The city's social service brings hot meals and pharmacy parcels to people who cannot leave home. Vans are slow in the old quarters and drivers are scarce. It needs a sidewalk delivery robot: a driverless wheeled vehicle that moves among pedestrians, carries a locked load and opens itself for the recipient. Depot staff will repair it, so worn parts must be sold singly.

It carries the city's autonomy kit: a lidar 96 mm across and 93 mm high that needs a clear view all round, six cameras, two radars, nine ultrasonic sensors and a computer of 200 × 140 × 62 mm. A red stop button must cut the drives by wiring, not software. Batteries are swapped by hand while the computer stays on. With the main battery flat, staff must still be able to open the load space and push the robot away.

The maker builds small special vehicles. It has ordinary metal, plastics and electronics shops, and suppliers for castings, mouldings, extrusions, forgings, printing, heat treatment and finishing.

| Need | Target or limit |
|---|---|
| Volume | 100 a year |
| Build cost without autonomy kit; all tooling | €9,000; €60,000 |
| Load | 25 kg, 45 litres, 400 mm square boxes lying flat |
| Top speed; time on a charge | 8 km/h; 8 h |
| Length; width | at most 1,050; 760 mm |
| Turning on the spot | within 1.3 m |
| Top of a visible marker | at least 1,050 mm up |
| Empty mass | at most 85 kg |
| Ground clearance, standing loaded | at least 75 mm |
| Slope, climbed and held without power | 10° |
| Kerb struck at 1.5 m/s, loaded | no damage |
| Closing force on a hand | at most 50 N |
| Weather | −10 to 40 °C, IPX4 |
| Exchange of a wheel or drive board | 30 min, hand tools |

**Design reasoning**

## What the street asks of the wheels

I calculate with 100 kg loaded. A 10° slope takes 100 × 9.81 × sin 10° = 170 N, and rolling about 20 N more. Wheels of 215 mm turn at 197 rpm at 8 km/h.

| Choice | Taken | Rejected | Why it loses |
|---|---|---|---|
| Steering | skid | steered front wheels | on a 584 mm wheelbase at 35° lock, the outer wheel runs on a radius of 584 / sin 35° = 1,018 mm: a 2 m circle |
| Wheels | six | four | 190 N × 0.1075 m / 4 = 5.1 N m each, against 3.4 with six |
| Drive | motor in each hub | geared motors in the body | shafts or chains must follow the arms, and gears are back-driven when staff push |
| Load door | top lid, hinged in front | side door | a door for 400 mm boxes swings about 400 mm into the footway |
| Shell | vacuum-formed | injection-moulded | six large moulds would exceed €60,000 |

Turning about the middle axle, the robot sweeps a circle of about 1.04 m.

## Torque on each axis

| Axis | Needs | Has |
|---|---|---|
| Wheel | 3.4 N m on the slope; 8.9 turning on the spot | 4 rated, 14 peak |
| Wheel brake | 170 × 0.1075 / 6 = 3.0 N m | 5 N m |
| Lid | 6.7 N m for its weight | 8 rated, 16 at stall |
| Lid bolt | 10 mm of travel; friction to be tested | 10 N |

The turning figure takes a grip of 0.8 and equal wheel loads, and is an upper estimate. Four end wheels scrub with 131 N each, about 0.29 m from the middle, which makes 153 N m. Six wheels on a 614 mm track supply that with 83 N each. It is above the rating, so it is a short-time duty.

Each wheel runs on a 6004 and a 6202 bearing, round a fixed hollow axle of 42CrMo4. The static load averages only 164 N a wheel; a kerb sizes the axle, with an estimated 360 MPa against a yield of 750, still to be tested. The tyre is stretched on, and twelve ribs in the rim's grooves carry the torque. Skidding wears tyres, so they must come off without solvent.

## Meeting a kerb

The front wheels hang on leading arms, which let the axle rise 38 mm and drop 29 mm. Middle and rear wheels form a sprung bogie that rocks 15° either way, so they share their load. Arms are 10 mm aluminium plates, and leaf springs 2.5 mm thick bear on acetal rollers.

A kerb pushes a leading arm back and down. I estimate 4.1 kN a side at 1.5 m/s, to be tested. A 20 mm bar through both front hangers stops the front arms. The load sits 82 mm outside the hanger: 4,100 × 82 / 781 mm³ = 430 MPa, against 750.

## One folded pan for chassis and electronics

A welded tube frame would need jigs, and separate sealed boxes besides. Instead a 3 mm aluminium pan, 360 mm wide, carries the suspension and encloses the drive electronics. Pan and frame weigh about 11 kg; in steel of equal thickness they would add about 21 kg and break the 85 kg limit.

Wheel drivers, power board and fuse board stand on a tray that closes the pan's floor. The battery slides in from the rear behind two key-locked latches. It holds 36 V × 24 Ah = 864 Wh. Computer, sensors and lights take 71 W, brakes 11, relays 4 and driving on average 20: 864 / 106 = 8.1 h. A backup pack keeps the computer alive during a swap and can release the brakes for pushing.

## A bay for 400 mm boxes, and a lid that yields

The tub's floor is 428 × 412 mm between its walls, and it is 285 mm deep. A 400 mm box rests about 4 mm up on the corner radii.

The lid shuts with half the motor's current: 8 N m, and 6.7 from its weight. At the tail, 564 mm from the hinge, that is 26 N. Nearer the hinge the force grows, so switching strips guard both sides there and a soft switching edge guards the front seam. Behind the strips the push is at most 14.7 / 0.346 = 42 N. On the tub's front rim, 75 mm from the hinge, a finger could meet 14.7 / 0.075 = 196 N, and a strip outside the rim would miss one that comes from the bay. So a second switching edge hangs from the liner just inside the rim, round the front and along the sides as far as the strips reach. It trips at 25 N, upon which the lid stops and lifts again.

A self-locking worm holds the lid, and its clutch slips at 16 N m. Without power, a key in the tail draws the bolt and a person lifts the lid through the clutch.

## Lidar and marker

The lidar stands on a 40 mm square tube above the hood. A closed beam under its shelf should keep the mast's nodding above 30 Hz, an estimate to be tested. The marker is a pennant on a 6 mm glass-fibre rod that screws off.

## Materials and processes at 100 a year

| Pieces | Material | Process and what it asks |
|---|---|---|
| Covers, tub, liner, turret cowl | ASA | vacuum-formed, routed; plain walls, with fixings bonded on |
| Lid brackets, inserts, gutters, battery ends | PA12 | laser-sintered; no tools |
| Window, light strips | acrylic | laser-cut; the window bent hot |
| Pan, side and rear frames, bulkhead, shelf | aluminium 5052 | laser-cut, bent; inside radius equal to thickness |
| Arms, hangers | aluminium 6061 | laser-cut 10 mm plate, drilled, tapped |
| Knuckles | aluminium 6061 | milled |
| Rims, motor covers, arm hubs | aluminium 6061 | turned in two chuckings; rims then milled for hexagon and grooves |
| Axles, cross shafts, stop bar, roller studs | 42CrMo4 | turned or ground bar |
| Leaf springs | spring steel | laser-cut, bent, hardened |
| Rollers, spacers on the cross shafts | acetal | turned |
| Tyres; wheel discs | natural rubber; ASA | moulded; 600 a year justify small tools |

Stators, magnet rings, brakes, bearings, the lid's gearmotor, cell packs, contactor and sensors are bought.

## Leads, building and repair

Each wheel's ten-core lead leaves through the axle's bore, hangs in a slack loop and plugs into a sealed socket on the pan. Leads to the tray have loops, so it can be let down 150 mm with everything plugged.

The pan is filled first. Hangers slide onto the cross shafts before they are tightened, so the shafts align them. Frames, lid drive, arms and wheels follow, then tub, panels, lid and deck. The nose goes on after them, then flag and battery. Three screws from below release the nose and bare computer, router and body board. A wheel comes off with four screws and a plug. Tyres, bearings, brakes, bushes, rollers and buffers are separate pieces that can be sold singly.

## Check against the brief

| Target | Verdict |
|---|---|
| 100 a year | two a week suit the processes chosen; the hours per robot are still to be worked out |
| €9,000; €60,000 | not costed; formed covers, folded pan and sintered small pieces serve it; quotes must be added up before release |
| 25 kg, 45 l, 400 mm boxes | volume met, about 54 l to the rim; boxes fit; 25 kg to be load-tested |
| 8 km/h | 197 rpm is all that the drive's data give; whether it holds under load on a nearly empty pack isn't shown, so the winding must be specified for that |
| 8 h | 8.1 h on paper; to be tested, and a cold or aged pack will miss it. With a fifth of the charge lost, 8 h take 106 × 8 / 0.8 = 1,060 Wh, so the pack must grow by at least 23%, which adds about 1 kg and needs room; an aged pack on a cold day loses more, so one must be run at −10 °C before the size is fixed. The 106 W leave out converter losses, and rolling at 8 km/h half the time takes 20 × 2.22 / 2 = 22 W, not 20, before motor losses; these must be added too |
| 1,050 × 760 mm | met, 913 × 685 |
| Turn in 1.3 m | met, 1.04 m, or 1.07 m with a bogie at its stop |
| Marker | met, 1,187 mm |
| 85 kg | 70 kg aimed at, about 75 estimated; to be weighed |
| Clearance 75 mm | met, 85 under the arms |
| 10° slope | met, 3.4 of 4 N m; brakes hold 1.6 times |
| Kerb at 1.5 m/s | 430 of 750 MPa in the bar, about 450 in the cross shaft; the studs that stop the middle arms yield at about 3.4 kN, so the target is missed at the middle wheels, which must meet a kerb more slowly until these studs are thicker and sit deeper in the rear arms, whose 10 mm of aluminium yields round them first. A stud also bends the arm, with 4,100 N × 0.06 m = 246 N m, so the arm's thickness, the seat's depth and the room beside the leaf springs must be worked out together; to be tested |
| 50 N on a hand | met on paper: strips and edges trip at 25 N, and behind them the push is 42 N; impact, and how far the lid runs on after a trip, to be tested |
| Weather | to be tested; foam tape lets the window move, and the pack has a heater. The body board stands bare in the nose, which is open below, and needs a coating or cover; the computer's heat at 40 °C must be calculated |
| 30 min repair | to be tested |
| Wired stop | met: two contacts, two relays in series |
| Lidar's view | with the lid shut, clear except about 1° behind the flag rod; the open lid hides the rear, so the robot must stand still. Any rod beside the lidar hides a little: does the city accept this 1°? |
| Battery swap | met by the backup pack: 75 of its 100 Wh feed 71 W for about an hour |
| Flat main battery | opening met: 40 N at the grip lift the unlocked lid. Pushing met for about 15 minutes: the computer leaves a quarter of the backup pack's 100 Wh, and the open brakes take 96 W. They have no hand lever, so after that a charged main pack must go in. The key stays on PUSH by itself, and a 10° slope pulls with 170 N, so the brakes open only while a sprung button is held in too. It sits in the tail, 450 mm up, under the hand that pushes, and the robot brakes when it is let go |

Other trade-offs: the contactor carries 100 A against a 96 A peak, which the cell pack's maker must confirm for the pack too. The middle arm passes 2 mm from the side panel, which forming tolerance can use up, so the panel's recess must be deeper. The tub comes out only after the lid. At 8 km/h a kerb hits about half as hard again, so the robot must slow down near kerbs.

The model that follows still lacks, and needs before release: the thicker studs with their deeper seats, the larger pack, the winding's specification, the body board's protection and the deeper recess.

design.py (build123d, millimetres) builds the pieces and their assembly, and ends with product, the parts list, where each made piece names the folder of its shop programs. Its other words: bodies: what moves as one, the first standing still; joins: how the copies of a body hold; joints: a tree, each at 0 in the pose drawn; stops: copies that meet at the end of a range; rolls: how it runs on the floor; springs: their two ends; cables: drawn only; order: each copy with the way it comes from, and how far; show: about six seconds of the product at work; along: threaded on before the wire is fixed; carries: the load of its use; yearly: how many are made in a year; spec: the ratings, loads, sizes and flows of such a product; drives: what moves each axis; tools: tool points with their payload. Part 1 of 5:

FILE: design.py
"""Six-wheeled sidewalk delivery robot. The nose points to -y; +x is the robot's left."""
import functools
import math
from collections import defaultdict
from contextlib import contextmanager

from build123d import *


X, Y, Z = Vector(1, 0, 0), Vector(0, 1, 0), Vector(0, 0, 1)
SIDES = {"left": 1, "right": -1}
PITCH = {3: 0.5, 4: 0.7, 5: 0.8, 6: 1.0, 8: 1.25}
CLEAR = {3: 3.4, 4: 4.5, 5: 5.5, 6: 6.6}
CLINCH_HOLE = {3: 4.2, 4: 5.4, 5: 6.4}
PILOT = {2.9: 2.3, 4.2: 3.4}

# Skin
HALF, NOSE_Y, TAIL_Y, WALL = 274, -436, 464, 3
FACE_R, CHEEK_Y, CHEEK_R, TAIL_R, NOSE_CORNER, TAIL_CORNER = 700, -145, 760, 1500, 74, 85
BELLY_Z, BELLY_R, HEM_Z = 194, 64, 203
CROWN_Y, CROWN_Z, HOOD_R, LID_R, CROSS_R, SHOULDER_R = -10, 625, 1150, 6000, 1850, 40
LEAN = 3  # lid and deck lean in above the belt
STRIP_Z, BELT_Z, STRIP_W, LID_Z = 518, 526, 12, 531
STRIP_BOLT_INSET, STRIP_BOLT_Y, STRIP_BOLT_X, STRIP_GAP = 7, (-30, 160, 330), 60, 0.2
FLANK_SEAM, HOOD_SEAM, DECK_END, LID_START, TAIL_SEAM, SEAM = -156, -250, -50, -47, 190, 1
EDGE_W, EDGE_DEPTH, EDGE_LAP, EDGE_FOOT = 6, 5, 5, 1  # the lid's switching edge
RIM_EDGE_T, RIM_EDGE_Z, RIM_EDGE_LEAD = 5, (531, 556), (-150, 552)  # the one inside the tub's rim
GRIP_HALF, GRIP_Z, GRIP_REACH = 45, (536, 556), 10
RECESS_Y, RECESS_Z, RECESS_RUN = (-85, 352), 277, 12
RECESS = 9  # its floor lies 2 behind the middle arm
ARCH_R, GLUE = 31, 0.1
RELIEF_W, RELIEF_H = 60, 6  # in the hem behind each wheel
WINDOW_W, WINDOW_H, WINDOW_R, WINDOW_Z, WINDOW_LAP = 412, 208, 28, 392, 9
WINDOW_BOND, WINDOW_TAPE_W, WINDOW_TAPE_INSET = 0.5, 9, 2  # acrylic foam tape round the pane's rim, which seals it and lets it move on its frames in sun and frost
MATRIX_W, MATRIX_H, MATRIX_T, DOT_PITCH, EYE_X = 256, 128, 5, 8, 64
FACE_CAMERA, FACE_SONAR = (0, 473), (-184, 328)
LENS_D, SONAR_D, SEAT_PLAY = 12, 15.5, 0.3
INSERT = [(FLANK_SEAM, BELT_Z), (HOOD_SEAM, BELT_Z), (-208, 431, 18), (FLANK_SEAM, 431, 14)]
LAMP_SLOT = [(-176, 279, 4), (-352, 275, 8), (-356, 247, 5), (-196, 252, 8)]
INSERT_T, SIDE_CAMERA, LAMP_Y, CORNER_SONAR_Y, LAMP_Z = 7, (-192, 500), -260, -322, 263
TAIL_CAMERAS, TAIL_SONARS = [(x, 480) for x in (-110, 110)], [(x, 290) for x in (-130, 0, 130)]
GUTTER_W, GUTTER_DEPTH, GUTTER_WALL, GUTTER_LAP, GUTTER_PLAY = 7, 6, 2, 12, 1.5
LID_GUTTER_Z, DECK_FOOT_TOP, DECK_SLIDE = 542, 570, 4.5
BUMPER_HALF, BUMPER_Z, BUMPER_T, BUMPER_BOLTS = 140, (212, 274), 8, [(x, -380) for x in (-110, 0, 110)]
MATRIX_SEAT, MATRIX_LAP, MATRIX_BOLTS = 10.5, 16, [(x, WINDOW_Z + z) for x in (-137, 137) for z in (-50, 50)]
SWITCH_Z, SWITCH_TURN, PINCH_X, PINCH_Y, PINCH_SIZE, TAPE_W, TAPE_T = 350, 45, 260, (-38, 246), (7, 14), 5, 1.5
RELEASE_Z, RELEASE_TURN, PUSH_Z = 400, 90, 450

# Turret, pod, flag, stop button
LIDAR_Y, LIDAR_Z, LIDAR_D, LIDAR_H, LIDAR_TILT, LIDAR_PCD, LIDAR_HOLE = -311, 712, 96, 93, 2, 76, 107
COWL_Y, COWL_R, COWL_FLANK_R, COWL_NOSE_R, COWL_WAIST, COWL_TOP = -303, 81, 96, 52, 650, 727
VENT_Y, VENT_Z, VENT_PITCH, EAR_HOLE = -317, 694, 6, 27
EAR_X, EAR_Y, EAR_Z, EAR_BLEND, EAR_FLANGE, FOOT_BLEND = 140, -238, 622, 14, 1.2, 16
EAR_SEAM, EAR_OPENING, RADAR_Z = 124, (57, 34), EAR_Z + 3
VISOR_Z, VISOR_W, VISOR_H, VISOR_FLOOR, TELE_Z = 641, 42, 88, -370, 644
COWL_SCREWS = [(x, -232) for x in (-88, 88)]
MAST, MAST_WALL, MAST_PLATE, MAST_FOOT, MAST_BORE, MAST_NOTCH = 40, 3, 4, 84, 26, (46, -358)
MAST_BOLTS = [(x, y) for x in (-33, 33) for y in (-33, 33)]
TELE_BOLTS = [(0, TELE_Z + dz) for dz in (-19, 19)]
POD_AT, POD_SLOPE, POD_L, POD_W = (167, -350, 596), 19, 132, 50
POD_SCREWS, POD_CABLE = [(POD_AT[0], y) for y in (-372, -304)], (POD_AT[0], -336)
FLAG_Y, FLAG_Z, FLAG_BASE_D, FLAG_BASE_T = -54, 467, 56, 24
FLAG_BOLTS = [(-14, z) for z in (-10, 10)]  # ahead of the bulkhead, in reach when the nose is off
FERRULE_Z, FERRULE_L, ROD_D, ROD_Z, ROD_L, PENNANT_Z, PENNANT_T = 492, 108, 6, 560, 560, 1003, 11
PENNANT = [(-14, 0, 6), (-22, 25, 20), (-22, 148, 14), (42, 190, 12), (56, 174, 12), (56, 54, 16), (12, 0, 8)]
STOP_Y, STOP_HOLE, STOP_TRAVEL, LINER_HOLE = 122, 22.3, 3, 60  # 22.3: the panel hole of IEC 60947-5-1

# Motor wheel
WHEEL_D, WHEEL_X, TYRE_Z, TREADS = 215, 279, (1, 55), 36
AXLE_Z, AXLES = WHEEL_D / 2, {"front": -288, "middle": 0, "rear": 296}
AXLE_D, AXLE_END, AXLE_SHOULDER, AXLE_FLAT, AXLE_FLAT_END, AXLE_BORE, LEAD_HOLE, LEAD_HOLE_Z = 17, -62, -2, 6.5, -11, 8, 7, 27.4
RIM_R, RIM_Z, FLANGE_R, ROTOR_R, COVER_PCD = 84, (8, 48), 87, 74, 160
TYRE_RIBS, RIB_D, RIB_PCD, RIB_END = range(15, 360, 30), 10, 170, 46  # in grooves between the cover's screws
STATOR_R, STATOR_BORE, STACK_Z, SLOTS, MAGNETS, AIR_GAP = 65, 92, (20, 40), 27, 30, 0.5
INNER_BEARING_Z, COLLAR_Z, WEB_Z, KEY, KEY_Z, CARRIER_BORE, TYRE_BORE = 10, 22.8, (32, 35), 5, (33, 46), 18, 165
BRAKE_R, BRAKE_PCD, BRAKE_ANGLES, BRAKE_ROTOR_Z, BRAKE_END, BRAKE_HEX, BRAKE_ROOM = 43.5, 66, (60, 300, 180), (49.5, 51.5), 53.5, 42, (46, 55)
HALL_R, HALL_SPAN, HALL_ANGLES, HALL_PADS, HALL_PLUG, HALL_SPACER, BRAKE_LEAD = (27, 41), 142, (-40, 0, 40), 37.6, (31, 0), 1.5, (0, 23)
BEARINGS = {"6004": (20, 27, 42, 12), "6202": (15, 21.4, 35, 11)}
SEAT_6004, SEAT_6202, CARRIER_SEAT = 9.994, 7.494, 9.02  # radii, ground: g6 for the inner rings, which stand still and slide on; 0.04 tight in the carrier, which holds 60 N m without its key
AXLE_PROFILE = [(0, AXLE_END), (7.98, AXLE_END), (8.48, AXLE_END + 0.5), (8.48, AXLE_SHOULDER), (9.6, AXLE_SHOULDER), (SEAT_6004, -0.8), (SEAT_6004, COLLAR_Z), (13, COLLAR_Z), (13, WEB_Z[0]),
                (CARRIER_SEAT, WEB_Z[0]), (CARRIER_SEAT, 47), (8.7, 48), (SEAT_6202, 48), (SEAT_6202, 58), (7, 58.5), (0, 58.5)]
CARRIER_PROFILE = [(9.5, 32), (42, 32), (42, 18), (48, 18), (48, 20), (45.97, 20), (45.97, 34.5), (45.5, 35), (17, 35), (17, 46.5), (16.5, 47), (9, 47), (9, 32.5)]
RIM_PROFILE = [(76, 8), (83.5, 8), (RIM_R, 8.5), (RIM_R, 48), (FLANGE_R, 48), (FLANGE_R, 50.5), (86.5, 51), (55, 51), (48, 58), (22, 58), (22, 61), (21.5, 61.5), (0, 61.5), (0, 59.5), (15, 59.5),
               (15, 59), (17.49, 59), (17.49, 48.5), (18, 48), (72, 48), (72, 41), (ROTOR_R, 41), (ROTOR_R, 10)]
COVER_PROFILE = [(15.5, 4), (86.5, 4), (FLANGE_R, 4.5), (FLANGE_R, 8), (73.94, 8), (73.94, 11.5), (73.5, 12), (25, 12), (25, 21.5), (24.5, 22), (21.5, 22), (20.99, 21.5), (20.99, 10), (18.5, 10),
                 (18.5, 9), (15, 9), (15, 4.5)]
COVER_DISH = (24, 68, 9)
DISC_FACE = [(83, 51), (82.9, 53.2, 1), (78, 54, 4), (75, 53.2, 4), (65, 53.6, 3), (62, 56, 3), (57, 56.4, 6), (48, 62, 4), (39, 62, 2), (37.5, 63.7, 2), (0, 63.7)]
DISC_BACK = [(0, 61.7), (36.5, 61.7, 1), (38, 60, 2), (47.5, 60, 2), (56.4, 54.4, 6), (61.2, 54, 2), (65, 51)]

# Suspension
PIVOT_Z, REACH, PLATE, PEAK_R = 208, 132, 10, 25
PEAKS, PEAK_COVER_R, PEAK_COVER_T = {"front": (30, 69), "middle": (30, 38)}, 42, 10  # degrees at which a peak's edges fall
PIVOTS = {"front": AXLES["front"] + REACH, "rear": AXLES["middle"] + REACH}
DROP, REAR_REACH = PIVOT_Z - AXLE_Z, AXLES["rear"] - PIVOTS["rear"]
ARM_X, REAR_ARM_X, SHAFT_D, SHAFT_HALF = 267, 202, 20, 278.7
BUMP, FRONT_DROOP, MIDDLE_DROOP = 15, 14, 7  # degrees
HUB_D, HUB_L, HUB_FLANGE, HUB_PCD, BUSH_D, BUSH_L, BUSH_FLANGE = 29, 35.8, 6, 39, 23, 11.5, 1.5
HUB_ANGLES = (45, 135, 225, 315)
KNUCKLE_L, REAR_KNUCKLE_L, KNUCKLE_HALF, KNUCKLE_FOOT, KNUCKLE_TOP, HUMP_R = 60, 65, 27, -6, 59.5, 20
LEAF_SEAT, TAIL_END, LEAF_BOLT, LEAF_BOLT_X = 46, 58, 46, 12
KNUCKLE_NOSE = 23  # at full bump the middle knuckle and its cap pass behind the tip of a drooping front arm's leaf
KNUCKLE = [(-KNUCKLE_NOSE, KNUCKLE_FOOT), (KNUCKLE_HALF, KNUCKLE_FOOT), (KNUCKLE_HALF, LEAF_SEAT, 8.5), (TAIL_END, LEAF_SEAT), (TAIL_END, KNUCKLE_TOP, 3), (16, KNUCKLE_TOP, HUMP_R), (-KNUCKLE_NOSE, 24, 15)]
REAR_KNUCKLE = [(-KNUCKLE_HALF, KNUCKLE_FOOT), (KNUCKLE_HALF, KNUCKLE_FOOT), (KNUCKLE_HALF, 24, 10), (0, 54.5, HUMP_R), (-KNUCKLE_HALF, 24, 10)]
REAR_ARM_DIP = [(-42, 73, 30), (-14, 48, 20), (KNUCKLE_HALF, 37, 12)]  # from the axle: at full bump the arm's back lies level under the buffer, beside the knuckle's hump
REAR_ARM_HOLE = 26  # the wheel's cable begins its bend in it
KNUCKLE_BOLTS, REAR_KNUCKLE_BOLTS = [(-9, 21), (15, 21), (15, 45)], [(-15, 18), (15, 18), (0, 33)]
CAP_T, CAP_W, CAP_BOLTS = 10, 34, [(u, w) for u in (-16, 16) for w in (-9, 9)]
LEAF_T, LEAF_W, LEAF_TIP, LEAF_START, LEAF_KNEE, LEAF_L, LEAF_SET, LEAF_BEND_R, CLAMP_T = 2.5, 56, 18, 36, 66, 158, 2, 12, 5
LEAF_FREE = 5.5  # degrees further at the knee, unloaded: 13 mm further at the roller than it sits, 820 MPa at the bump stop
ROLLER_Y, ROLLER_D, STUD_D, SLEEVE_X = 70, 20, 14, 264
CLIP_AT, CLIP_GROOVE, CLIP_T = 70, 12, 1.3  # DIN 6799
BAR_AT, BAR_SLEEVE_D = (88, -26), 32  # the front arms' droop stop
ROLLER_Z = round(AXLE_Z + LEAF_SEAT - LEAF_T - (REACH + ROLLER_Y - LEAF_KNEE) * math.tan(math.radians(LEAF_SET)) - ROLLER_D / 2, 1)
BUFFER_X, BUFFER_D, BUFFER_H, BUFFER_STUD, BUFFER_POST = 214, 20, 25, 10, 20
BUFFER_Y = {"front": PIVOTS["front"] - 120, "middle": PIVOTS["rear"] - 120, "rear": PIVOTS["rear"] + 178}
HANGER_HALF, HANGER_END, LEAD_IN = 24, 110, 0.5
HANGERS = {"front": [(-HANGER_HALF, 30, 8), (72, 30, 12), (HANGER_END, -8, 14), (HANGER_END, -60, 14), (84, -86, 12), (52, -86, 12), (-HANGER_HALF, -44, 12)],
           "rear": [(-HANGER_HALF, 30, 8), (HANGER_HALF, 30, 8), (HANGER_HALF, -48, 8), (-HANGER_HALF, -48, 8)]}
HANGER_BOLTS = {"front": [(-12, 20), (62, 18), (-10, -34), (52, -44), (96, -52)], "rear": [(y, z) for y in (-13, 13) for z in (20, -36)]}

# Pan and battery
# The pan's corner gaps, its joint with the cover and the grommets are closed with sealant that is not drawn
PAN_T, PAN_HALF, PAN_Z, PAN_TOP, PAN_LIP = 3, 180, 122, 245, 245
PAN_TOE, PAN_SLOPE, PAN_BROW, PAN_END, PAN_TAIL = -262, 50, -398, 405, 436
PAN_NECK = PAN_TOE - (PAN_TOP - PAN_Z) / math.tan(math.radians(PAN_SLOPE))
FLOOR_Z, SHEET = PAN_Z + PAN_T, 2
PLUG_Y, PLUG_Z, PLUG_HOLE, LOOP_X = {"front": -296, "middle": -12, "rear": 306}, 205, 16.2, 194
PAN_SONARS, SPEAKER_X, SPEAKER_D = (-140, 0, 140), 70, 36
COVER_HALF, COVER_END = 205, 432
COVER_BOLTS = [(s * 196, y) for s in (-1, 1) for y in (-335, -210, -100)]
HATCH_HALF, HATCH_Y, HATCH_LAP, GASKET_T, TRAY_Z, TRAY_DROP, SPACER_D = 152, (-234, 82), 20, 3, 117, 150, 9
TRAY_BOLTS = [(s * 162, y) for s in (-1, 1) for y in (-244, -132, -20, 92)] + [(x, y) for x in (-54, 54) for y in (-244, 92)]
GROMMETS, GROMMET_HOLE = [(-30, -190), (30, -190)], 30
BREATHER_AT = (-100, -120)  # in the cover, dry inside the nose
BATTERY_W, BATTERY_Z, BATTERY_H, BATTERY_Y, CASE_T, CAP_L, CELL_PACK = 228, 139, 52, 150, 1.5, 20, (220, 212, 46)
BATTERY_BOLTS, RAIL_Y, RAIL_X, RAIL_BOLTS = (-60, 60), (150, 394), 111, (170, 272, 374)
SOCKET_X, SOCKET_Y, SOCKET_EAR = 24, 130, 26  # off centre, so that a pack put in upside down makes no contact
SOCKET_BOLTS, RAIL_PLAY, LATCH_X, LATCH_BOLT, BATTERY_MID = [(SOCKET_X + x, 108) for x in (-28, 28)], 0.7, 150, 19, BATTERY_Z + BATTERY_H / 2
CONTACTOR_AT, CONTACTOR_BOLT, CONTACTOR_H, CONTACTOR_POLE = (-100, 108), 26, 58, 10
CONTACTOR_BOLTS = [(CONTACTOR_AT[0] + s * CONTACTOR_BOLT, CONTACTOR_AT[1]) for s in (-1, 1)]
DRIVER_SIZE, POWER_SIZE, FUSE_SIZE, BODY_BOARD_SIZE, BOARD_T, BOARD_EDGE, STANDOFF = (96, 74), (100, 136), (100, 150), (150, 100), 1.6, 5, 8
DRIVERS, POWER_AT, FUSE_AT = {"front": (101, -194), "middle": (101, -38), "rear": (101, 42)}, (0, -163), (0, 3)
DRIVER_PLUGS = {"phases": (39, 16), "hall": (42, -12), "brake": (22, -32), "run": (33, -31), "power": (-42, 13), "can in": (-42, -6), "can out": (-42, -18)}
PHASE_PEGS = [(-3, -8), (-3, 8)]  # of the Mega-Fit header
POWER_PLUGS = {"battery": (18, 61), "backup": (-42, 48), "contactor": (42, 28), "drives": (41, 6), "trunk": (38, -28), "computer": (14, -42)}
FUSE_PLUGS, FUSE_ROWS, FUSE_PLUG_X, RUN_PLUG_DY = {"plus": (-20, 58), "minus": (20, 58), "link": (0, -64)}, {"front": -40, "middle": -8, "rear": 24}, 26, -12
BODY_PLUGS = {"trunk": (-48, -42), "can": (-25, -42), "pan sonars": (-14, -42), "nose sonars": (14, -42), "tail sonars": (26, -42), "face": (46, -41), "key": (69, -25), "stop": (69, -7), "lock": (69, 11),
              "left strip": (69, 26), "left tape": (54, 42), "left lamp": (42, 42), "lid": (18, 42), "right lamp": (-42, 42), "right tape": (-54, 42), "right strip": (-69, 26), "lid edge": (-69, 12), "link": (-69, -4)}

# Frame, tub and lid drive
FRAME_X, FRAME_Y, FRAME_FOOT, FRAME_LIP = 240, (-240, 395), 221, 260
FRAME_BOLTS = [(229, y) for y in (-215, -40, 150, 365)]
TUB_BOLTS, TUB_REAR_BOLTS = [(252, y) for y in (-25, 150, 345)], [(x, 444) for x in (-60, 60)]
PANEL_BOSSES, NOSE_BOSSES, BOSS_D = [(y, z) for y in (-125, 335) for z in (310, 470)], [(-212, z) for z in (305, 405)], 32
NOSE_SLANT, NOSE_NECK, NOSE_PLAY = 20, 10, 0.3  # the nose comes off forward and downward, along its hood
PANEL_NECK, PANEL_HEAD, KEYHOLE_D, PANEL_LIFT, LUG_W, LUG_H = 8, 14, 17, 7.5, 24, 22  # side and tail panels are lifted out of keyholes
FRAME_WINDOWS = [(-170, 350, 56, 44), (40, 385, 130, 190), (195, 360, 130, 140)]
REAR_FRAME_Y, REAR_FRAME_HALF, REAR_LIP_HALF, REAR_FRAME_BOLTS, TAIL_BOSSES = 432, 115, 72, [(x, 421) for x in (-100, 100)], [(x, z) for x in (-100, 100) for z in (335, 430)]
BULKHEAD_Y, BULKHEAD_T, BULKHEAD_BOLTS, BULKHEAD_TOP, BULKHEAD_HALF = -52, 3, [(-71, z) for z in (280, 360, 435)], 600, 190
SHELF_Z, SHELF_T, SHELF_Y, SHELF_BOLTS = 523, 4, (-232, -102), [(y, 504) for y in (-184, -114)]
SHELF_HOLES = [(0, LIDAR_Y, MAST_BORE), (0, -168, 40)]
BEAM, BEAM_WALL, BEAM_HALF, BEAM_Y, RIB_X, RIB_L = 30, 2, 228, -212, 46, 118
BULKHEAD_BACK = BULKHEAD_Y + BULKHEAD_T
COMPUTER_AT, COMPUTER_SIZE, ROUTER_AT, ROUTER_SIZE, BODY_BOARD_AT, CASE_FOOT = (-100, 380), (200, 140, 62), (125, 305), (100, 70, 30), (125, 410), 3
COMPUTER_BOLTS, ROUTER_BOLTS = [(x, z) for x in (-108, 108) for z in (-55, 55)], [(x, 0) for x in (-58, 58)]
COMPUTER_PORTS, ROUTER_PORTS = [(27 * i, z) for z in (-24, -52) for i in range(-3, 4)], [(19 * i, 0) for i in range(-2, 3)]
BACKUP_Y, BACKUP_SIZE, STRAP_BOLT = -250, (150, 70, 42), 88
ANTENNAS = [(x, y) for x in (-148, -80) for y in (-200, -140)]
TUB_HALF, TUB_Y, TUB_Z, TUB_CORNER, TUB_DRAFT, TUB_FRONT = 232, (-22, 426), PAN_TOP + SHEET, 35, 3, -46
UPSTAND_H, UPSTAND_W, UPSTAND_DRAFT = 6, 11, 30
SEAL_AT, SEAL_D, SEAL_SQUEEZE = 3, 12, 3
LINER_Z, LINER_T, LINER_TOP, LINER_FRONT, LINER_BAY = BELT_Z + WALL + UPSTAND_H + SEAL_D - SEAL_SQUEEZE, 2.5, 574, -35, 5
LID_STOP_AT, LID_STOP_D = (254, 322), 12
HINGE_Y, HINGE_Z, HINGE_D, HINGE_FLATS, LID_ANGLE = -100, 590, 12, 9, 80
BLOCK_X, BLOCK_BOLTS, BLOCK_FEET, NECK_X, NECK_T, NECK_R, NECK_BOLTS = 176, (-56, -22, 2), (-50, -12), 192, 6, (65, 77), [(88, 4), (128, 4)]
NECK_JAW, NECK_PINCH = HINGE_FLATS / 2 + 0.1, (-13, -10)
NECK_CORNERS = (10, 18)  # radii of the fork's head; the rear one turns under the deck
GEARBOX_X, GEARBOX_BOLTS = (120, 156), [(x, z) for x in (128, 148) for z in (572, 592)]
DECK_FOOT_Y, DECK_BOLTS = (-104, -55), [(y, STRIP_Z + 4.2) for y in (-92, -64)]  # behind the short light strips
LOCK_AT, LOCK_THROW, LOCK_BOLTS, STRIKER_T, STRIKER_W, STRIKER_BOLTS = (253, 262, 502), 10, [(y, 482) for y in (206, 242)], 4, 14, (18, 36)


# ---------------------------------------------------------------- Modelling aids

def polar(radius, angle):
    return radius * math.cos(math.radians(angle)), radius * math.sin(math.radians(angle))


def circle_of(pcd, angles):
    return [polar(pcd / 2, a) for a in angles]


def corners(size):
    """The screw holes of a circuit board; a long one has a pair in the middle too."""
    columns, rows = ((-1, 0, 1) if side > 140 else (-1, 1) for side in size)
    return [(i * (size[0] / 2 - BOARD_EDGE), j * (size[1] / 2 - BOARD_EDGE)) for i in columns for j in rows]


def shape(points):
    """A sketch through (x, y) corners; a third number rounds that corner."""
    with BuildSketch() as sketch:
        with BuildLine():
            Polyline(*[p[:2] for p in points], close=True)
        make_face()
        for x, y, radius in (p for p in points if len(p) > 2):
            fillet(sketch.vertices().sort_by_distance((x, y, 0))[0], radius)
    return sketch.sketch


def grown(points, by):
    """The same corners, moved outward."""
    turn = math.copysign(1, sum(a[0] * b[1] - a[1] * b[0] for a, b in zip(points, points[1:] + points[:1])))
    out = []
    for k, p in enumerate(points):
        a, b, c = (Vector(*q[:2]) for q in (points[k - 1], p, points[(k + 1) % len(points)]))
        m, n = ((b - a).normalized().cross(Z) * turn, (c - b).normalized().cross(Z) * turn)
        q = b + (m + n) * (by / (1 + m.dot(n)))
        out.append((q.X, q.Y, *(r + by for r in p[2:])))
    return out


def folded(line, thickness, radius):
    """The section of a bent sheet that lies to the left of a line of corners."""
    near, far = [], []
    for k, p in enumerate(line):
        b = Vector(*p)
        u = (b - Vector(*line[k - 1]) if k else Vector(*line[1]) - b).normalized()
        v = (Vector(*line[k + 1]) - b).normalized() if k + 1 < len(line) else u
        q = b + Z.cross(u + v) * (thickness / (1 + u.dot(v)))
        turn = u.cross(v).Z
        radii = ((), ()) if abs(turn) < 1e-9 else ((radius + thickness,), (radius,))[::1 if turn > 0 else -1]
        near.append((b.X, b.Y, *radii[0]))
        far.append((q.X, q.Y, *radii[1]))
    return shape(near + far[::-1])


def prism(sketch, axis, start, end, mode=Mode.ADD):
    """Extrudes a sketch along x (drawn in y, z), y (drawn in x, z) or z."""
    plane = {"x": Plane.YZ.offset(start), "y": Plane.XZ.offset(-start), "z": Plane.XY.offset(start)}[axis]
    return extrude(plane * sketch, end - start, dir={"x": X, "y": Y, "z": Z}[axis], mode=mode)


def rounded(x, y, width, height, radius):
    with BuildSketch() as sketch:
        with Locations((x, y)):
            RectangleRounded(width, height, radius)
    return sketch.sketch


def block(xs, ys, zs, mode=Mode.ADD):
    with Locations((min(xs), min(ys), min(zs))):
        Box(*(abs(b - a) for a, b in (xs, ys, zs)), align=Align.MIN, mode=mode)


def turned(profile, mode=Mode.ADD):
    """Revolves (radius, z) corners about z."""
    revolve(Plane.XZ * shape(profile), Axis.Z, mode=mode)


def posts(points, d, length, way=Z, mode=Mode.ADD):
    with Locations(*[Plane(Vector(*p), z_dir=way).location for p in points]):
        Cylinder(d / 2, length, align=(Align.CENTER, Align.CENTER, Align.MIN), mode=mode)


def holes(points, d, depth, way=Z):
    posts(points, d, depth, way, Mode.SUBTRACT)


def tapped(points, m, depth, way=Z):
    """Blind threads, with the core hole three pitches deeper."""
    holes(points, m, depth, way)
    holes(points, m - PITCH[m], depth + 3 * PITCH[m], way)


def lead_in(point, d, way=Z):
    """The chamfer at the mouth of a bore."""
    with Locations(Plane(Vector(*point), z_dir=way).location):
        Cone(d / 2 + LEAD_IN, d / 2, LEAD_IN, align=(Align.CENTER, Align.CENTER, Align.MIN), mode=Mode.SUBTRACT)


def hexagon(flats):
    with BuildSketch() as sketch:
        RegularPolygon(flats / 2, 6, major_radius=False)
    return sketch.sketch


def tube(bore, outside, start, end, mode=Mode.ADD):
    turned([(bore / 2, start), (outside / 2, start), (outside / 2, end), (bore / 2, end)], mode)


def bevelled(bore, outside, start, end, c=0.5):
    """The profile of a tube or rod with its outer edges broken."""
    return [(bore / 2, start), (outside / 2 - c, start), (outside / 2, start + c), (outside / 2, end - c), (outside / 2 - c, end), (bore / 2, end)]


def lathe_piece(profile):
    with BuildPart() as piece:
        turned(profile)
    return piece.part


def mirrored(part):
    with BuildPart() as piece:
        add(part)
        mirror(about=Plane.YZ, mode=Mode.REPLACE)
    return piece.part


# ---------------------------------------------------------------- The skin, from which all covers are cut

@functools.cache
def plan(inset=0.0):
    """The body seen from above: a bowed face and tail, straight flanks, and cheeks that draw in."""
    half, cheek, face, tail = HALF - inset, CHEEK_R - inset, FACE_R - inset, TAIL_R - inset
    face_centre = Vector(0, NOSE_Y + FACE_R)
    apart = Vector(HALF - CHEEK_R, CHEEK_Y) - face_centre
    along = (face ** 2 - cheek ** 2 + apart.length ** 2) / (2 * apart.length)
    brow = face_centre + apart.normalized() * along + Z.cross(apart.normalized()) * math.sqrt(face ** 2 - along ** 2)
    hip = TAIL_Y - TAIL_R + math.sqrt(tail ** 2 - half ** 2)
    with BuildSketch() as outline:
        with BuildLine():
            ThreePointArc((-half, hip), (0, TAIL_Y - inset), (half, hip))
            ThreePointArc((-brow.X, brow.Y), (0, NOSE_Y + inset), brow)
            for s in (1, -1):
                Line((s * half, hip), (s * half, CHEEK_Y))
                TangentArc((s * half, CHEEK_Y), (s * brow.X, brow.Y), tangent=(0, -1))
        make_face()
        fillet(outline.vertices().group_by(Axis.Y)[0], NOSE_CORNER - inset)
        fillet(outline.vertices().group_by(Axis.Y)[-1], TAIL_CORNER - inset)
    with BuildSketch() as upright:
        add(outline.sketch)
    return upright.sketch


@functools.cache
def skin(inset=0.0, lean=0):
    """The outer body, or the room inside a wall of that thickness."""
    roll = Axis((0, 0, CROWN_Z - CROSS_R), Y)
    with BuildPart() as roof:
        with BuildSketch(Plane.YZ):
            with BuildLine():
                hood = CenterArc((CROWN_Y, CROWN_Z - HOOD_R), HOOD_R - inset, 90, 26)
                back = CenterArc((CROWN_Y, CROWN_Z - LID_R), LID_R - inset, 90, -6)
                Polyline(hood @ 1, ((hood @ 1).X, 100), ((back @ 1).X, 100), back @ 1)
            make_face()
        revolve(axis=roll, revolution_arc=40)
    with BuildPart() as body:
        prism(plan(inset), "z", 450 if lean else BELLY_Z + inset, CROWN_Z + 25)
        if lean:
            draft(body.faces().filter_by(Axis.Z, reverse=True), Plane.XY.offset(BELT_Z), lean)
        add(roof.part.rotate(roll, -20), mode=Mode.INTERSECT)
        fillet([e for e in body.edges() if e.bounding_box().min.Z > 470 and abs(e.center().X) + abs(e.center().Y - CROWN_Y) > 2], SHOULDER_R - inset)
        if not lean:
            fillet(body.faces().sort_by(Axis.Z)[0].edges(), BELLY_R - inset)
    return body.part


def roof_z(x, y, inset=0.0):
    """Height of the hood, deck or lid, inside the shoulders."""
    radius = HOOD_R if y < CROWN_Y else LID_R
    ridge = CROSS_R - radius + math.sqrt((radius - inset) ** 2 - (y - CROWN_Y) ** 2)
    return CROWN_Z - CROSS_R + math.sqrt(ridge ** 2 - x ** 2)


def tail_y(x, inset=0.0):
    return TAIL_Y - TAIL_R + math.sqrt((TAIL_R - inset) ** 2 - x ** 2)


def on_face(x, z, inset):
    """A point under the face, and the way out there."""
    at = Vector(x, NOSE_Y + FACE_R - math.sqrt(FACE_R ** 2 - x ** 2), z)
    out = (at - Vector(0, NOSE_Y + FACE_R, z)).normalized()
    return at - out * inset, out


def on_cheek(y, z, inset, side=1):
    """A point under a cheek, and the way out there."""
    run = math.sqrt(CHEEK_R ** 2 - (y - CHEEK_Y) ** 2)
    out = Vector(side * run, y - CHEEK_Y, 0).normalized()
    return Vector(side * (HALF - CHEEK_R + run), y, z) - out * inset, out


def behind_face(outer, inner, sketch, mode=Mode.ADD):
    """A curved slab between two depths under the face."""
    with BuildPart() as slab:
        with BuildSketch(Plane.XY.offset(WINDOW_Z - WINDOW_H)):
            with Locations((0, NOSE_Y + FACE_R)):
                Circle(FACE_R - outer)
                Circle(FACE_R - inner, mode=Mode.SUBTRACT)
        extrude(amount=2 * WINDOW_H)
        prism(sketch, "y", NOSE_Y - 10, NOSE_Y + 70, Mode.INTERSECT)
    add(slab.part, mode=mode)


def window_opening(by=0.0):
    return rounded(0, WINDOW_Z, WINDOW_W + 2 * by, WINDOW_H + 2 * by, WINDOW_R + by)


def arch(y):
    """The notch in the hem round an arm's peak."""
    return rounded(y, PIVOT_Z - ARCH_R, 2 * ARCH_R + 0.02, 4 * ARCH_R, ARCH_R)


def relief(axle):
    """The notch in the hem into which a knuckle rises while it squeezes its buffer."""
    return rounded(BUFFER_Y[axle], HEM_Z - RELIEF_H, RELIEF_W, 4 * RELIEF_H, RELIEF_H)


def insert_opening():
    (y0, z0), (y1, _), toe, heel = INSERT
    return [(y0 + 20, z0 + 20), (y1, z0 + 20), (y1, z0), toe, (y0 + 20, heel[1])]


def mast_notch():
    half, front = MAST_NOTCH
    return rounded(0, front + 70, 2 * half, 140, 20)


def recess(inset=0.0):
    """The shallow step low on a flank, as a cutter."""
    with BuildPart() as cutter:
        run = RECESS_RUN
        grow = inset * math.tan(math.atan(RECESS / run) / 2)
        with BuildSketch(Plane.YZ.offset(HALF - RECESS - inset)):
            with Locations((sum(RECESS_Y) / 2, RECESS_Z - run - 60)):
                RectangleRounded(RECESS_Y[1] - RECESS_Y[0] - 2 * (run - grow), 120 + 2 * grow, 20 + grow)
        extrude(amount=2 * RECESS, taper=-math.degrees(math.atan(run / RECESS)))
    return cutter.part



def make_nose():
    with BuildPart() as nose:
        add(skin())
        block((-300, 300), (NOSE_Y - 9, FLANK_SEAM), (HEM_Z, CROWN_Z), Mode.INTERSECT)
        add(skin(WALL), mode=Mode.SUBTRACT)
        block((-300, 300), (HOOD_SEAM, 0), (BELT_Z, CROWN_Z + 9), Mode.SUBTRACT)
        prism(window_opening(), "y", NOSE_Y - 9, NOSE_Y + 60, Mode.SUBTRACT)
        for opening in (shape(insert_opening()), shape(LAMP_SLOT), arch(PIVOTS["front"]), relief("front")):
            prism(opening, "x", -300, 300, Mode.SUBTRACT)
        prism(mast_notch(), "z", BELT_Z, CROWN_Z, Mode.SUBTRACT)
        holes([(*p, BELT_Z) for p in POD_SCREWS], 5, 90)
        holes([(*POD_CABLE, BELT_Z)], 10, 90)
    return nose.part


def make_deck():
    with BuildPart() as deck:
        add(skin(0.0, LEAN))
        block((-300, 300), (HOOD_SEAM + SEAM, DECK_END), (BELT_Z + 0.3, CROWN_Z + 9), Mode.INTERSECT)
        add(skin(WALL, LEAN), mode=Mode.SUBTRACT)
        holes([(*p, BELT_Z) for p in COWL_SCREWS], 5, 100)
    return deck.part


def make_lid():
    with BuildPart() as lid:
        add(skin(0.0, LEAN))
        block((-300, 300), (LID_START + EDGE_W, TAIL_Y + 9), (LID_Z, CROWN_Z + 9), Mode.INTERSECT)
        add(skin(WALL, LEAN), mode=Mode.SUBTRACT)
        holes([(0, STOP_Y, LID_Z)], STOP_HOLE, 100)
    return lid.part


def make_lid_edge():
    """A soft switching edge along the whole front of the lid, skirts and all; its foot is bonded under the lid."""
    back, height = LID_START + EDGE_W - GLUE, (LID_Z, CROWN_Z + 9)
    with BuildPart() as foot:
        block((-300, 300), (back - 1, back + EDGE_LAP), height)
        add(skin(WALL + GLUE, LEAN), mode=Mode.INTERSECT)
        add(skin(WALL + GLUE + EDGE_FOOT, LEAN), mode=Mode.SUBTRACT)
    with BuildPart() as edge:
        block((-300, 300), (LID_START, back), height)
        add(skin(0.0, LEAN), mode=Mode.INTERSECT)
        add(skin(EDGE_DEPTH, LEAN), mode=Mode.SUBTRACT)
        fillet([e for e in edge.faces().sort_by(Axis.Y)[0].edges() if e.center().Z > LID_Z + 1], 1.5)
        add(foot.part)
    return edge.part


def make_lid_grip():  # the unlocked lid is lifted by it when there is no power
    low, high = GRIP_Z
    with BuildPart() as grip:
        prism(shape([(TAIL_Y - 9, low), (TAIL_Y + 2, low), (TAIL_Y + 2, high - 8, 3), (TAIL_Y + GRIP_REACH, high - 8, 1.5), (TAIL_Y + GRIP_REACH, high - 3, 2), (TAIL_Y, high), (TAIL_Y - 9, high)]), "x", -GRIP_HALF, GRIP_HALF)
        add(skin(-GLUE, LEAN), mode=Mode.SUBTRACT)
    return grip.part


@functools.cache
def flank(inset=0.0):
    with BuildPart() as body:
        add(skin(inset))
        block((TAIL_SEAM - 20, 300), (FLANK_SEAM - 7, TAIL_Y + 9), (BELLY_Z - 9, STRIP_Z + 20), Mode.INTERSECT)
        add(recess(inset), mode=Mode.SUBTRACT)
    return body.part


def flag_bolts():
    return [(FLAG_Y + y, FLAG_Z + z) for y, z in FLAG_BOLTS]


@functools.cache
def make_left_panel():
    with BuildPart() as panel:
        add(flank())
        block((TAIL_SEAM + SEAM, 300), (FLANK_SEAM + SEAM, TAIL_Y + 9), (HEM_Z, STRIP_Z - STRIP_GAP), Mode.INTERSECT)
        add(flank(WALL), mode=Mode.SUBTRACT)
        for y in PIVOTS.values():
            prism(arch(y), "x", 200, 300, Mode.SUBTRACT)
        for axle in ("middle", "rear"):
            prism(relief(axle), "x", 200, 300, Mode.SUBTRACT)
    return panel.part


def make_right_panel():
    with BuildPart() as panel:
        add(mirrored(make_left_panel()))
        holes([(-HALF - 1, *p) for p in flag_bolts()], 6, 9, X)
    return panel.part


def make_tail_panel():
    with BuildPart() as panel:
        add(skin())
        block((-TAIL_SEAM, TAIL_SEAM), (TAIL_Y - 90, TAIL_Y + 9), (HEM_Z, STRIP_Z - STRIP_GAP), Mode.INTERSECT)
        add(skin(WALL), mode=Mode.SUBTRACT)
        for places, d in ((TAIL_CAMERAS, LENS_D), (TAIL_SONARS, SONAR_D)):
            holes([(x, TAIL_Y + 1, z) for x, z in places], d + SEAT_PLAY, 20, -Y)
        holes([(0, TAIL_Y + 1, z) for z in (SWITCH_Z, RELEASE_Z, PUSH_Z)], STOP_HOLE, 20, -Y)
    return panel.part


def bay(inset=0.0):
    """The tub's mouth."""
    return rounded(0, sum(TUB_Y) / 2, 2 * (TUB_HALF - inset), TUB_Y[1] - TUB_Y[0] - 2 * inset, TUB_CORNER - inset)


def dish(inset, brim, floor, slope, floor_r, brim_r, reach=420):
    """A drawn cup the size of the bay that stands on a slab at the height of its brim."""
    up = math.copysign(1, floor - brim)
    with BuildPart() as cup:
        prism(bay(inset), "z", brim, floor)
        draft(cup.faces().filter_by(Axis.Z, reverse=True), Plane((0, 0, brim), z_dir=Z * up), slope)
        fillet(cup.faces().sort_by(Axis.Z)[-1 if up > 0 else 0].edges(), floor_r)
        block((-reach, reach), (sum(TUB_Y) / 2 - reach, sum(TUB_Y) / 2 + reach), (brim, brim - up * 20))
        fillet([e for e in cup.edges() if abs(e.center().Z - brim) < 0.01 and e.length < 2 * reach - 1], brim_r)
    return cup.part


def tub_room(reach=420, depth=0):
    """What lies above the tub's inner face, or above a face that much deeper in its wall. The rim stands up from the flange, so that rain runs off outward."""
    flange, middle = BELT_Z + WALL - depth, sum(TUB_Y) / 2
    top, foot = flange + UPSTAND_H, depth * math.tan(math.radians(45 - UPSTAND_DRAFT / 2)) - UPSTAND_W
    with BuildPart() as room:
        block((-reach, reach), (middle - reach, middle + reach), (flange, top))
        add(dish(foot, flange, top, UPSTAND_DRAFT, 2 + WALL - depth, 5 + depth, reach + 10), mode=Mode.SUBTRACT)
        add(dish(WALL - 0.95 * depth, top, TUB_Z + WALL - depth, TUB_DRAFT, 20 - WALL + depth, 2 + WALL - depth, reach))
    return room.part


def liner_room(reach=420):
    return dish(LINER_BAY + LINER_T, LINER_Z, LINER_TOP - LINER_T, 10, 15 - LINER_T, 2 + LINER_T, reach)


def tub_bolts():
    return [(s * x, y) for s in (-1, 1) for x, y in TUB_BOLTS] + TUB_REAR_BOLTS


def strip_bolts(side=1):
    return [(side * (HALF - STRIP_BOLT_INSET), y) for y in STRIP_BOLT_Y] + [(side * STRIP_BOLT_X, round(tail_y(STRIP_BOLT_X, STRIP_BOLT_INSET), 1))]


def striker_slot():
    return rounded(LOCK_AT[0], LOCK_AT[1] + 5, STRIKER_W + 3, 22, 3.5)


def make_tub():
    with BuildPart() as tub:
        add(tub_room(depth=WALL))
        add(tub_room(430), mode=Mode.SUBTRACT)
        prism(plan(1.0), "z", TUB_Z - 1, LINER_Z, Mode.INTERSECT)
        block((-300, 300), (NOSE_Y, TUB_FRONT), (TUB_Z, LID_Z), Mode.SUBTRACT)
        holes([(*p, BELT_Z - 1) for p in tub_bolts()], 5, 9)
        holes([(*p, BELT_Z - 1) for p in strip_bolts(1) + strip_bolts(-1)], 4, 9)
        prism(striker_slot(), "z", BELT_Z - 1, LID_Z, Mode.SUBTRACT)
    return tub.part


LINER_INSET = round(WALL + (LINER_Z + LINER_T - BELT_Z) * math.tan(math.radians(LEAN)) + GLUE, 1)


def striker_bolts():
    return [(LOCK_AT[0], LOCK_AT[1] + dy) for dy in STRIKER_BOLTS]


def make_liner():
    with BuildPart() as liner:
        add(dish(LINER_BAY + 0.4, LINER_Z + LINER_T, LINER_TOP, 10, 15, 3))
        add(liner_room(430), mode=Mode.SUBTRACT)
        prism(plan(LINER_INSET), "z", LINER_Z - 1, LINER_TOP + 1, Mode.INTERSECT)
        block((-300, 300), (NOSE_Y, LINER_FRONT), (LID_Z, LINER_TOP), Mode.SUBTRACT)
        holes([(*p, LINER_Z - 1) for p in striker_bolts()], 5, 9)
        holes([(0, STOP_Y, LINER_TOP)], LINER_HOLE, LINER_T, -Z)
        holes([(RIM_EDGE_LEAD[0], TUB_Y[0] + 17, RIM_EDGE_LEAD[1])], 3, 15, -Y)  # closed round the lead with sealant that is not drawn
    return liner.part


def make_lid_seal():
    """A hollow D section under the liner."""
    with BuildPart() as seal:
        prism(bay(-SEAL_AT - SEAL_D / 2), "z", -SEAL_D, 0)  # its outline, without the hollow
        prism(bay(-SEAL_AT + SEAL_D / 2), "z", -SEAL_D, 0, Mode.SUBTRACT)
        fillet(faces().sort_by(Axis.Z)[0].edges(), SEAL_D / 2 - 0.5)
    return seal.part


def make_rim_edge():
    """A soft switching edge bonded into the liner. A finger that lies on the tub's rim from inside meets it before the liner."""
    inset, (low, high) = LINER_BAY + LINER_T + GLUE, RIM_EDGE_Z
    with BuildPart() as edge:
        prism(bay(inset), "z", LINER_Z, high)
        draft(edge.faces().filter_by(Axis.Z, reverse=True), Plane.XY.offset(LINER_Z), 10)
        prism(bay(inset), "z", low, LINER_Z)
        prism(bay(inset + RIM_EDGE_T), "z", low, high, Mode.SUBTRACT)
        block((-300, 300), (TUB_Y[0], PINCH_Y[1]), (low, high), Mode.INTERSECT)
    return edge.part


def make_light_strip():
    with BuildPart() as strip:
        prism(plan(-1.0), "z", 0, BELT_Z - STRIP_Z)
        prism(plan(STRIP_W - 1.0), "z", 0, BELT_Z - STRIP_Z, Mode.SUBTRACT)
        block((SEAM / 2, 300), (TUB_FRONT, TAIL_Y + 9), (0, 9), Mode.INTERSECT)
        holes([(*p, 0) for p in strip_bolts()], CLEAR[3], 9)
    return strip.part


def make_led_tape():
    with BuildPart() as tape:
        prism(plan(STRIP_W - 1.0), "z", 0, TAPE_W)
        prism(plan(STRIP_W - 1.0 + TAPE_T), "z", 0, TAPE_W, Mode.SUBTRACT)
        block((SEAM, 300), (TUB_FRONT + 1, TAIL_Y + 9), (0, 9), Mode.INTERSECT)
    return tape.part


def make_short_strip():  # the light strip's front end comes off alone and bares the deck's screws
    with BuildPart() as strip:
        block((-STRIP_W / 2, STRIP_W / 2), (FLANK_SEAM + SEAM, TUB_FRONT - SEAM / 2), (0, BELT_Z - STRIP_Z))
    return strip.part


def face_seats():
    """Holes through window and face frame for the front camera and sonar."""
    for (x, z), d in ((FACE_CAMERA, LENS_D), (FACE_SONAR, SONAR_D)):
        at, out = on_face(x, z, -2)
        holes([at], d + SEAT_PLAY, 12, -out)


def make_window():
    width, height, radius = WINDOW_W - 1.6, WINDOW_H - 1.6, WINDOW_R - 0.8
    with BuildPart() as window:
        for depth in (-5, 70):  # its edges stand square to the pane
            with BuildSketch(Plane.XZ.offset(-NOSE_Y - depth)):
                add(rounded(0, WINDOW_Z, width * (FACE_R - depth) / math.sqrt(FACE_R ** 2 - width ** 2 / 4), height, radius))
        loft(ruled=True)
        behind_face(0, WALL, window_opening(9), Mode.INTERSECT)
        face_seats()
    return window.part


def make_window_tape():
    with BuildPart() as tape:
        behind_face(WALL, WALL + WINDOW_BOND, window_opening(-WINDOW_TAPE_INSET))
        behind_face(0, 20, window_opening(-WINDOW_TAPE_INSET - WINDOW_TAPE_W), Mode.SUBTRACT)
    return tape.part


def matrix_outline(wide, high):
    return rounded(0, WINDOW_Z, MATRIX_W + 2 * wide, MATRIX_H + 2 * high, high + 0.5)


def matrix_holes(d):
    for x, z in MATRIX_BOLTS:
        at, out = on_face(x, z, 0)
        holes([at], d, 20, -out)


def face_frame(side):
    """Half of the black frame that carries the window, bonded behind the nose's opening."""
    with BuildPart() as frame:
        behind_face(WALL + GLUE, 2 * WALL + 4, window_opening(WINDOW_LAP))
        add(skin(WALL + GLUE), mode=Mode.INTERSECT)
        behind_face(WALL + GLUE, 2 * WALL + 4, window_opening(-1))
        behind_face(0, WALL + WINDOW_BOND, window_opening(), Mode.SUBTRACT)
        behind_face(2 * WALL, 20, window_opening(-12), Mode.SUBTRACT)
        behind_face(WALL + 1, MATRIX_SEAT, matrix_outline(MATRIX_LAP, 4))
        behind_face(0, 20, matrix_outline(0.5, 0.5), Mode.SUBTRACT)
        matrix_holes(PILOT[2.9])
        face_seats()
        block((side * 0.1, side * 300), (NOSE_Y, 0), (0, CROWN_Z), Mode.INTERSECT)
    return frame.part


def make_matrix_tray():
    """Screwed to the face frames, so that the matrix comes out from behind."""
    with BuildPart() as tray:
        behind_face(MATRIX_SEAT, MATRIX_SEAT + WALL, matrix_outline(MATRIX_LAP, 4))
        behind_face(0, 20, rounded(0, WINDOW_Z, 90, 50, 10), Mode.SUBTRACT)
        matrix_holes(CLEAR[3])
    return tray.part


def make_left_face_frame():
    return face_frame(1)


def make_right_face_frame():
    return face_frame(-1)


def cheek_inlay(outline, lap):
    """A dark plug that fills an opening in the left cheek, with a rim that is bonded behind it."""
    with BuildPart() as rim:
        prism(shape(lap), "x", 200, 300)
        add(skin(WALL + GLUE), mode=Mode.INTERSECT)
    with BuildPart() as inlay:
        prism(shape(grown(outline, -0.6)), "x", 200, 300)
        add(skin(), mode=Mode.INTERSECT)
        add(rim.part)
        add(skin(INSERT_T), mode=Mode.SUBTRACT)
    return inlay.part


@functools.cache
def make_left_insert():
    (y0, z0), (y1, _), (y2, z2, _), _ = INSERT
    with BuildPart() as insert:
        add(cheek_inlay(INSERT, [(y0 - 1.5, z0 - 1.5), (y1 - 7, z0 - 1.5), (y2 - 5, z2 - 7, 20), (y0 - 1.5, z2 - 7)]))
        at, out = on_cheek(*SIDE_CAMERA, -1)
        holes([at], LENS_D + SEAT_PLAY, 10, -out)
    return insert.part


def make_right_insert():
    return mirrored(make_left_insert())


@functools.cache
def make_left_lamp_lens():
    with BuildPart() as lens:
        add(cheek_inlay(LAMP_SLOT, grown(LAMP_SLOT, 6)))
        at, out = on_cheek(LAMP_Y, LAMP_Z, INSERT_T + 2)
        extrude(Plane(at, x_dir=Z, z_dir=out) * rounded(0, 0, 16, 64, 3), 4)
        at, out = on_cheek(CORNER_SONAR_Y, LAMP_Z, -1)
        holes([at], SONAR_D + SEAT_PLAY, 10, -out)
    return lens.part


def make_right_lamp_lens():
    return mirrored(make_left_lamp_lens())


@functools.cache
def column(inset=0.0):
    """The lidar's tower: round behind, drawn to a nose round the long-focus camera."""
    radius, flank = COWL_R - inset, COWL_FLANK_R - inset
    with BuildSketch() as egg:
        with BuildLine():
            ThreePointArc((radius, COWL_Y), (0, COWL_Y + radius), (-radius, COWL_Y))
            for s in (1, -1):
                TangentArc((s * radius, COWL_Y), (0, COWL_Y - math.sqrt(flank ** 2 - (flank - radius) ** 2)), tangent=(0, -1))
        make_face()
        fillet(egg.vertices().sort_by(Axis.Y)[0], COWL_NOSE_R - inset)
    with BuildPart() as tower:
        prism(egg.sketch, "z", 540, COWL_TOP - inset)
        draft(tower.faces().filter_by(Axis.Z, reverse=True), Plane.XY.offset(COWL_WAIST), LEAN)
        fillet(tower.faces().sort_by(Axis.Z)[-1].edges(), 20 - inset)
    return tower.part


def visor(by=0.0):
    return rounded(0, VISOR_Z, VISOR_W + 2 * by, VISOR_H + 2 * by, 12 + by)


def vents(side):
    return [(side * COWL_R, VENT_Y + i * VENT_PITCH, VENT_Z + j * VENT_PITCH) for i in (-1, 0, 1) for j in (-1, 0, 1)]


def ear_hole(side, radius):
    x, y = polar(radius, EAR_HOLE)
    return Vector(side * x, COWL_Y + y, RADAR_Z)

# The turret is bedded on the deck in sealant that is not drawn
def make_turret_cowl():  # its ears and the camera's pocket are bonded on
    with BuildPart() as cowl:
        add(column())
        add(column(WALL), mode=Mode.SUBTRACT)
        prism(visor(WALL), "y", NOSE_Y, COWL_Y, Mode.SUBTRACT)
        holes([(0, LIDAR_Y, COWL_TOP - 12)], LIDAR_HOLE, 20)
        for s in (-1, 1):
            holes(vents(s), 3, 15, -s * X)
            holes([ear_hole(s, COWL_R + 4)], 12, 12, ear_hole(s, 0) - ear_hole(s, 1))
        add(skin(-0.4), mode=Mode.SUBTRACT)
    return cowl.part


def make_camera_pocket():
    with BuildPart() as rim:
        prism(visor(8), "y", NOSE_Y, VISOR_FLOOR + 2.5)
        add(column(WALL + GLUE), mode=Mode.INTERSECT)
    with BuildPart() as pocket:
        prism(visor(WALL - 0.5), "y", NOSE_Y, VISOR_FLOOR + 2.5)
        add(column(), mode=Mode.INTERSECT)
        add(rim.part)
        prism(visor(), "y", NOSE_Y, VISOR_FLOOR, Mode.SUBTRACT)
        holes([(0, VISOR_FLOOR, TELE_Z)], 18, 5, Y)
    return pocket.part


@functools.cache
def ear(inset):
    with BuildPart() as hump:
        for x, y, long, high in ((0, EAR_Y - 35, 71, 59), (EAR_X - inset, EAR_Y, 48, 39)):
            with BuildSketch(Plane.YZ.offset(x)):
                with Locations((y, EAR_Z)):
                    Ellipse(long - inset, high - inset)
        loft(ruled=True)
        fillet(hump.faces().sort_by(Axis.X)[-1].edges(), 7 - inset)
    return hump.part


def foot_blend():
    """The left half of the fillet in which the tower meets the hood."""
    with BuildPart() as blend:
        block((-150, 150), (NOSE_Y + 16, EAR_Y + 60), (500, CROWN_Z))
        add(skin(-EAR_FLANGE), mode=Mode.INTERSECT)
        add(column(-EAR_FLANGE))
        fillet(blend.edges(Select.NEW), FOOT_BLEND)
        add(Pos(0, 5) * column(-FOOT_BLEND), mode=Mode.INTERSECT)
        add(Pos(0, 0, FOOT_BLEND + 2) * skin(), mode=Mode.INTERSECT)
        block((2 * GLUE, EAR_X), (NOSE_Y, EAR_Y - 30), (500, COWL_TOP), Mode.INTERSECT)
    return blend.part


@functools.cache
def make_left_ear():
    """A radar's cover, which blends into a thin flange that is bonded to the tower and runs on round its foot."""
    x, y = COWL_SCREWS[1]
    with BuildPart() as room:
        add(ear(WALL))
        split(bisect_by=Plane.YZ.offset(EAR_SEAM - WALL), keep=Keep.BOTTOM)
        prism(rounded(EAR_Y, RADAR_Z, *EAR_OPENING, 0.2), "x", EAR_SEAM - 2 * WALL, EAR_X)
    with BuildPart() as piece:
        add(column(-EAR_FLANGE))
        add(ear(0))
        fillet([e for e in piece.edges(Select.NEW) if e.center().X > 5], EAR_BLEND)
        with BuildSketch(Plane.YZ.offset(2 * GLUE)):
            with Locations((EAR_Y - 18, EAR_Z)):
                Ellipse(72, 66)
        extrude(amount=EAR_SEAM - 2 * GLUE, mode=Mode.INTERSECT)
        add(foot_blend())
        add(column(-GLUE), mode=Mode.SUBTRACT)
        add(room.part, mode=Mode.SUBTRACT)
        posts([(x, y, 585)], 12, 78)
        holes([(x, y, 585)], PILOT[4.2], 32)
        add(skin(-3 * GLUE), mode=Mode.SUBTRACT)
    return piece.part


def make_right_ear():
    return mirrored(make_left_ear())


@functools.cache
def make_left_ear_cap():
    """The ear's end, which carries the radar. Two hooks snap behind the ear's end wall, and let go when it is prised off."""
    (width, height), catch = EAR_OPENING, EAR_SEAM - WALL - GLUE
    hook = [(EAR_X - 2, -0.2), (catch, -0.2), (catch, 0.4), (catch - 0.4, 0.6), (catch - 1.5, 0.6), (catch - 5, -0.8), (catch - 5, -1.8), (EAR_X - 2, -1.8)]
    with BuildPart() as cap:
        add(ear(0))
        add(ear(WALL), mode=Mode.SUBTRACT)
        split(bisect_by=Plane.YZ.offset(EAR_SEAM + GLUE), keep=Keep.TOP)
        add(skin(-3 * GLUE), mode=Mode.SUBTRACT)
        for s in (-1, 1):
            prism(shape([(x, EAR_Y + s * (width / 2 + out)) for x, out in hook]), "z", RADAR_Z - height / 2 + 0.2, RADAR_Z + height / 2 - 0.2)
    return cap.part


def make_right_ear_cap():
    return mirrored(make_left_ear_cap())


POD_PLANE = Plane(POD_AT, x_dir=X, z_dir=(0, -math.sin(math.radians(POD_SLOPE)), math.cos(math.radians(POD_SLOPE))))


def pod_outline(inset):
    return rounded(0, 0, POD_W - 2 * inset, POD_L - 2 * inset, POD_W / 2 - 3 - inset)


def make_pod():
    with BuildPart() as pod:
        extrude(POD_PLANE * pod_outline(0), 50, dir=-POD_PLANE.z_dir)
        fillet(pod.faces().sort_by(Axis(POD_AT, POD_PLANE.z_dir))[-1].edges(), 2)
        extrude(POD_PLANE * pod_outline(3), 3, dir=-POD_PLANE.z_dir, mode=Mode.SUBTRACT)
        extrude(POD_PLANE.offset(-6) * pod_outline(3), 50, dir=-POD_PLANE.z_dir, mode=Mode.SUBTRACT)
        for x, y in POD_SCREWS:
            top = POD_AT[2] + (y - POD_AT[1]) * math.tan(math.radians(POD_SLOPE)) - 5.5
            posts([(x, y, top)], 11, 45, -Z)
            holes([(x, y, top - 3)], PILOT[4.2], 45, -Z)
        holes([(*POD_CABLE, 560)], 10, 60)
        add(skin(-0.2), mode=Mode.SUBTRACT)
    return pod.part


def boss(length, end):
    """A bonded foot with a post, whose shoulder meets the frame at z = 0."""
    turned([*end, (end[-1][0] + 2, length - 6), (BOSS_D / 2, length - 3), (BOSS_D / 2, length + 3), (0, length + 3)])


def keyhole_boss(length):
    """Its head passes the eye of a keyhole in the frame, and its neck drops into the slot."""
    neck, head, under = PANEL_NECK / 2, PANEL_HEAD / 2, -SHEET - NOSE_PLAY
    boss(length, [(0, under - 3), (head - 1, under - 3), (head, under - 2), (head, under - 0.8), (head - 1, under), (neck, under), (neck, 0), (KEYHOLE_D / 2 + 1.5, 0)])


def keyhole_slot(u, z):
    with BuildSketch() as slot:
        with Locations((u, z + PANEL_LIFT)):
            Circle(KEYHOLE_D / 2)
        with Locations((u, z + PANEL_LIFT / 2)):
            SlotCenterToCenter(PANEL_LIFT, PANEL_NECK + 2 * NOSE_PLAY, rotation=90)
    return slot.sketch


def make_panel_boss():
    length = HALF - WALL - GLUE - FRAME_X
    with BuildPart() as piece:
        keyhole_boss(length)
        block((-20, 20), (-20, 20), (length, length + 9), Mode.SUBTRACT)
    return piece.part


def make_panel_lug():
    """Bonded under a panel's top edge, which lies on +x. A screw from under the lid goes through tub and light strip into its insert."""
    back, front = STRIP_BOLT_INSET - WALL - GLUE, STRIP_BOLT_INSET + 1 - STRIP_W
    with BuildPart() as lug:
        prism(shape([(front, 0), (back, 0), (back, -LUG_H), (back - 2, -LUG_H), (front, -LUG_H / 2, 4)]), "y", -LUG_W / 2, LUG_W / 2)
        holes([(0, 0, 0)], 4, 8, -Z)
    return lug.part


def make_nose_boss():
    """Its neck slides into a slot in the frame, and its head keeps the cheek from spreading."""
    (y, z), neck, under = NOSE_BOSSES[0], NOSE_NECK / 2, -SHEET - 2 * NOSE_PLAY
    with BuildPart() as piece:
        boss(on_cheek(y, z, WALL)[0].X - FRAME_X, [(0, under - 4), (neck + 4, under - 4), (neck + 4, under - 1), (neck + 2, under), (neck, under), (neck, 0), (neck + 2, 0)])
        add(Plane((FRAME_X, y, z), x_dir=Y, z_dir=X).location.inverse() * skin(WALL + GLUE), mode=Mode.INTERSECT)
    return piece.part
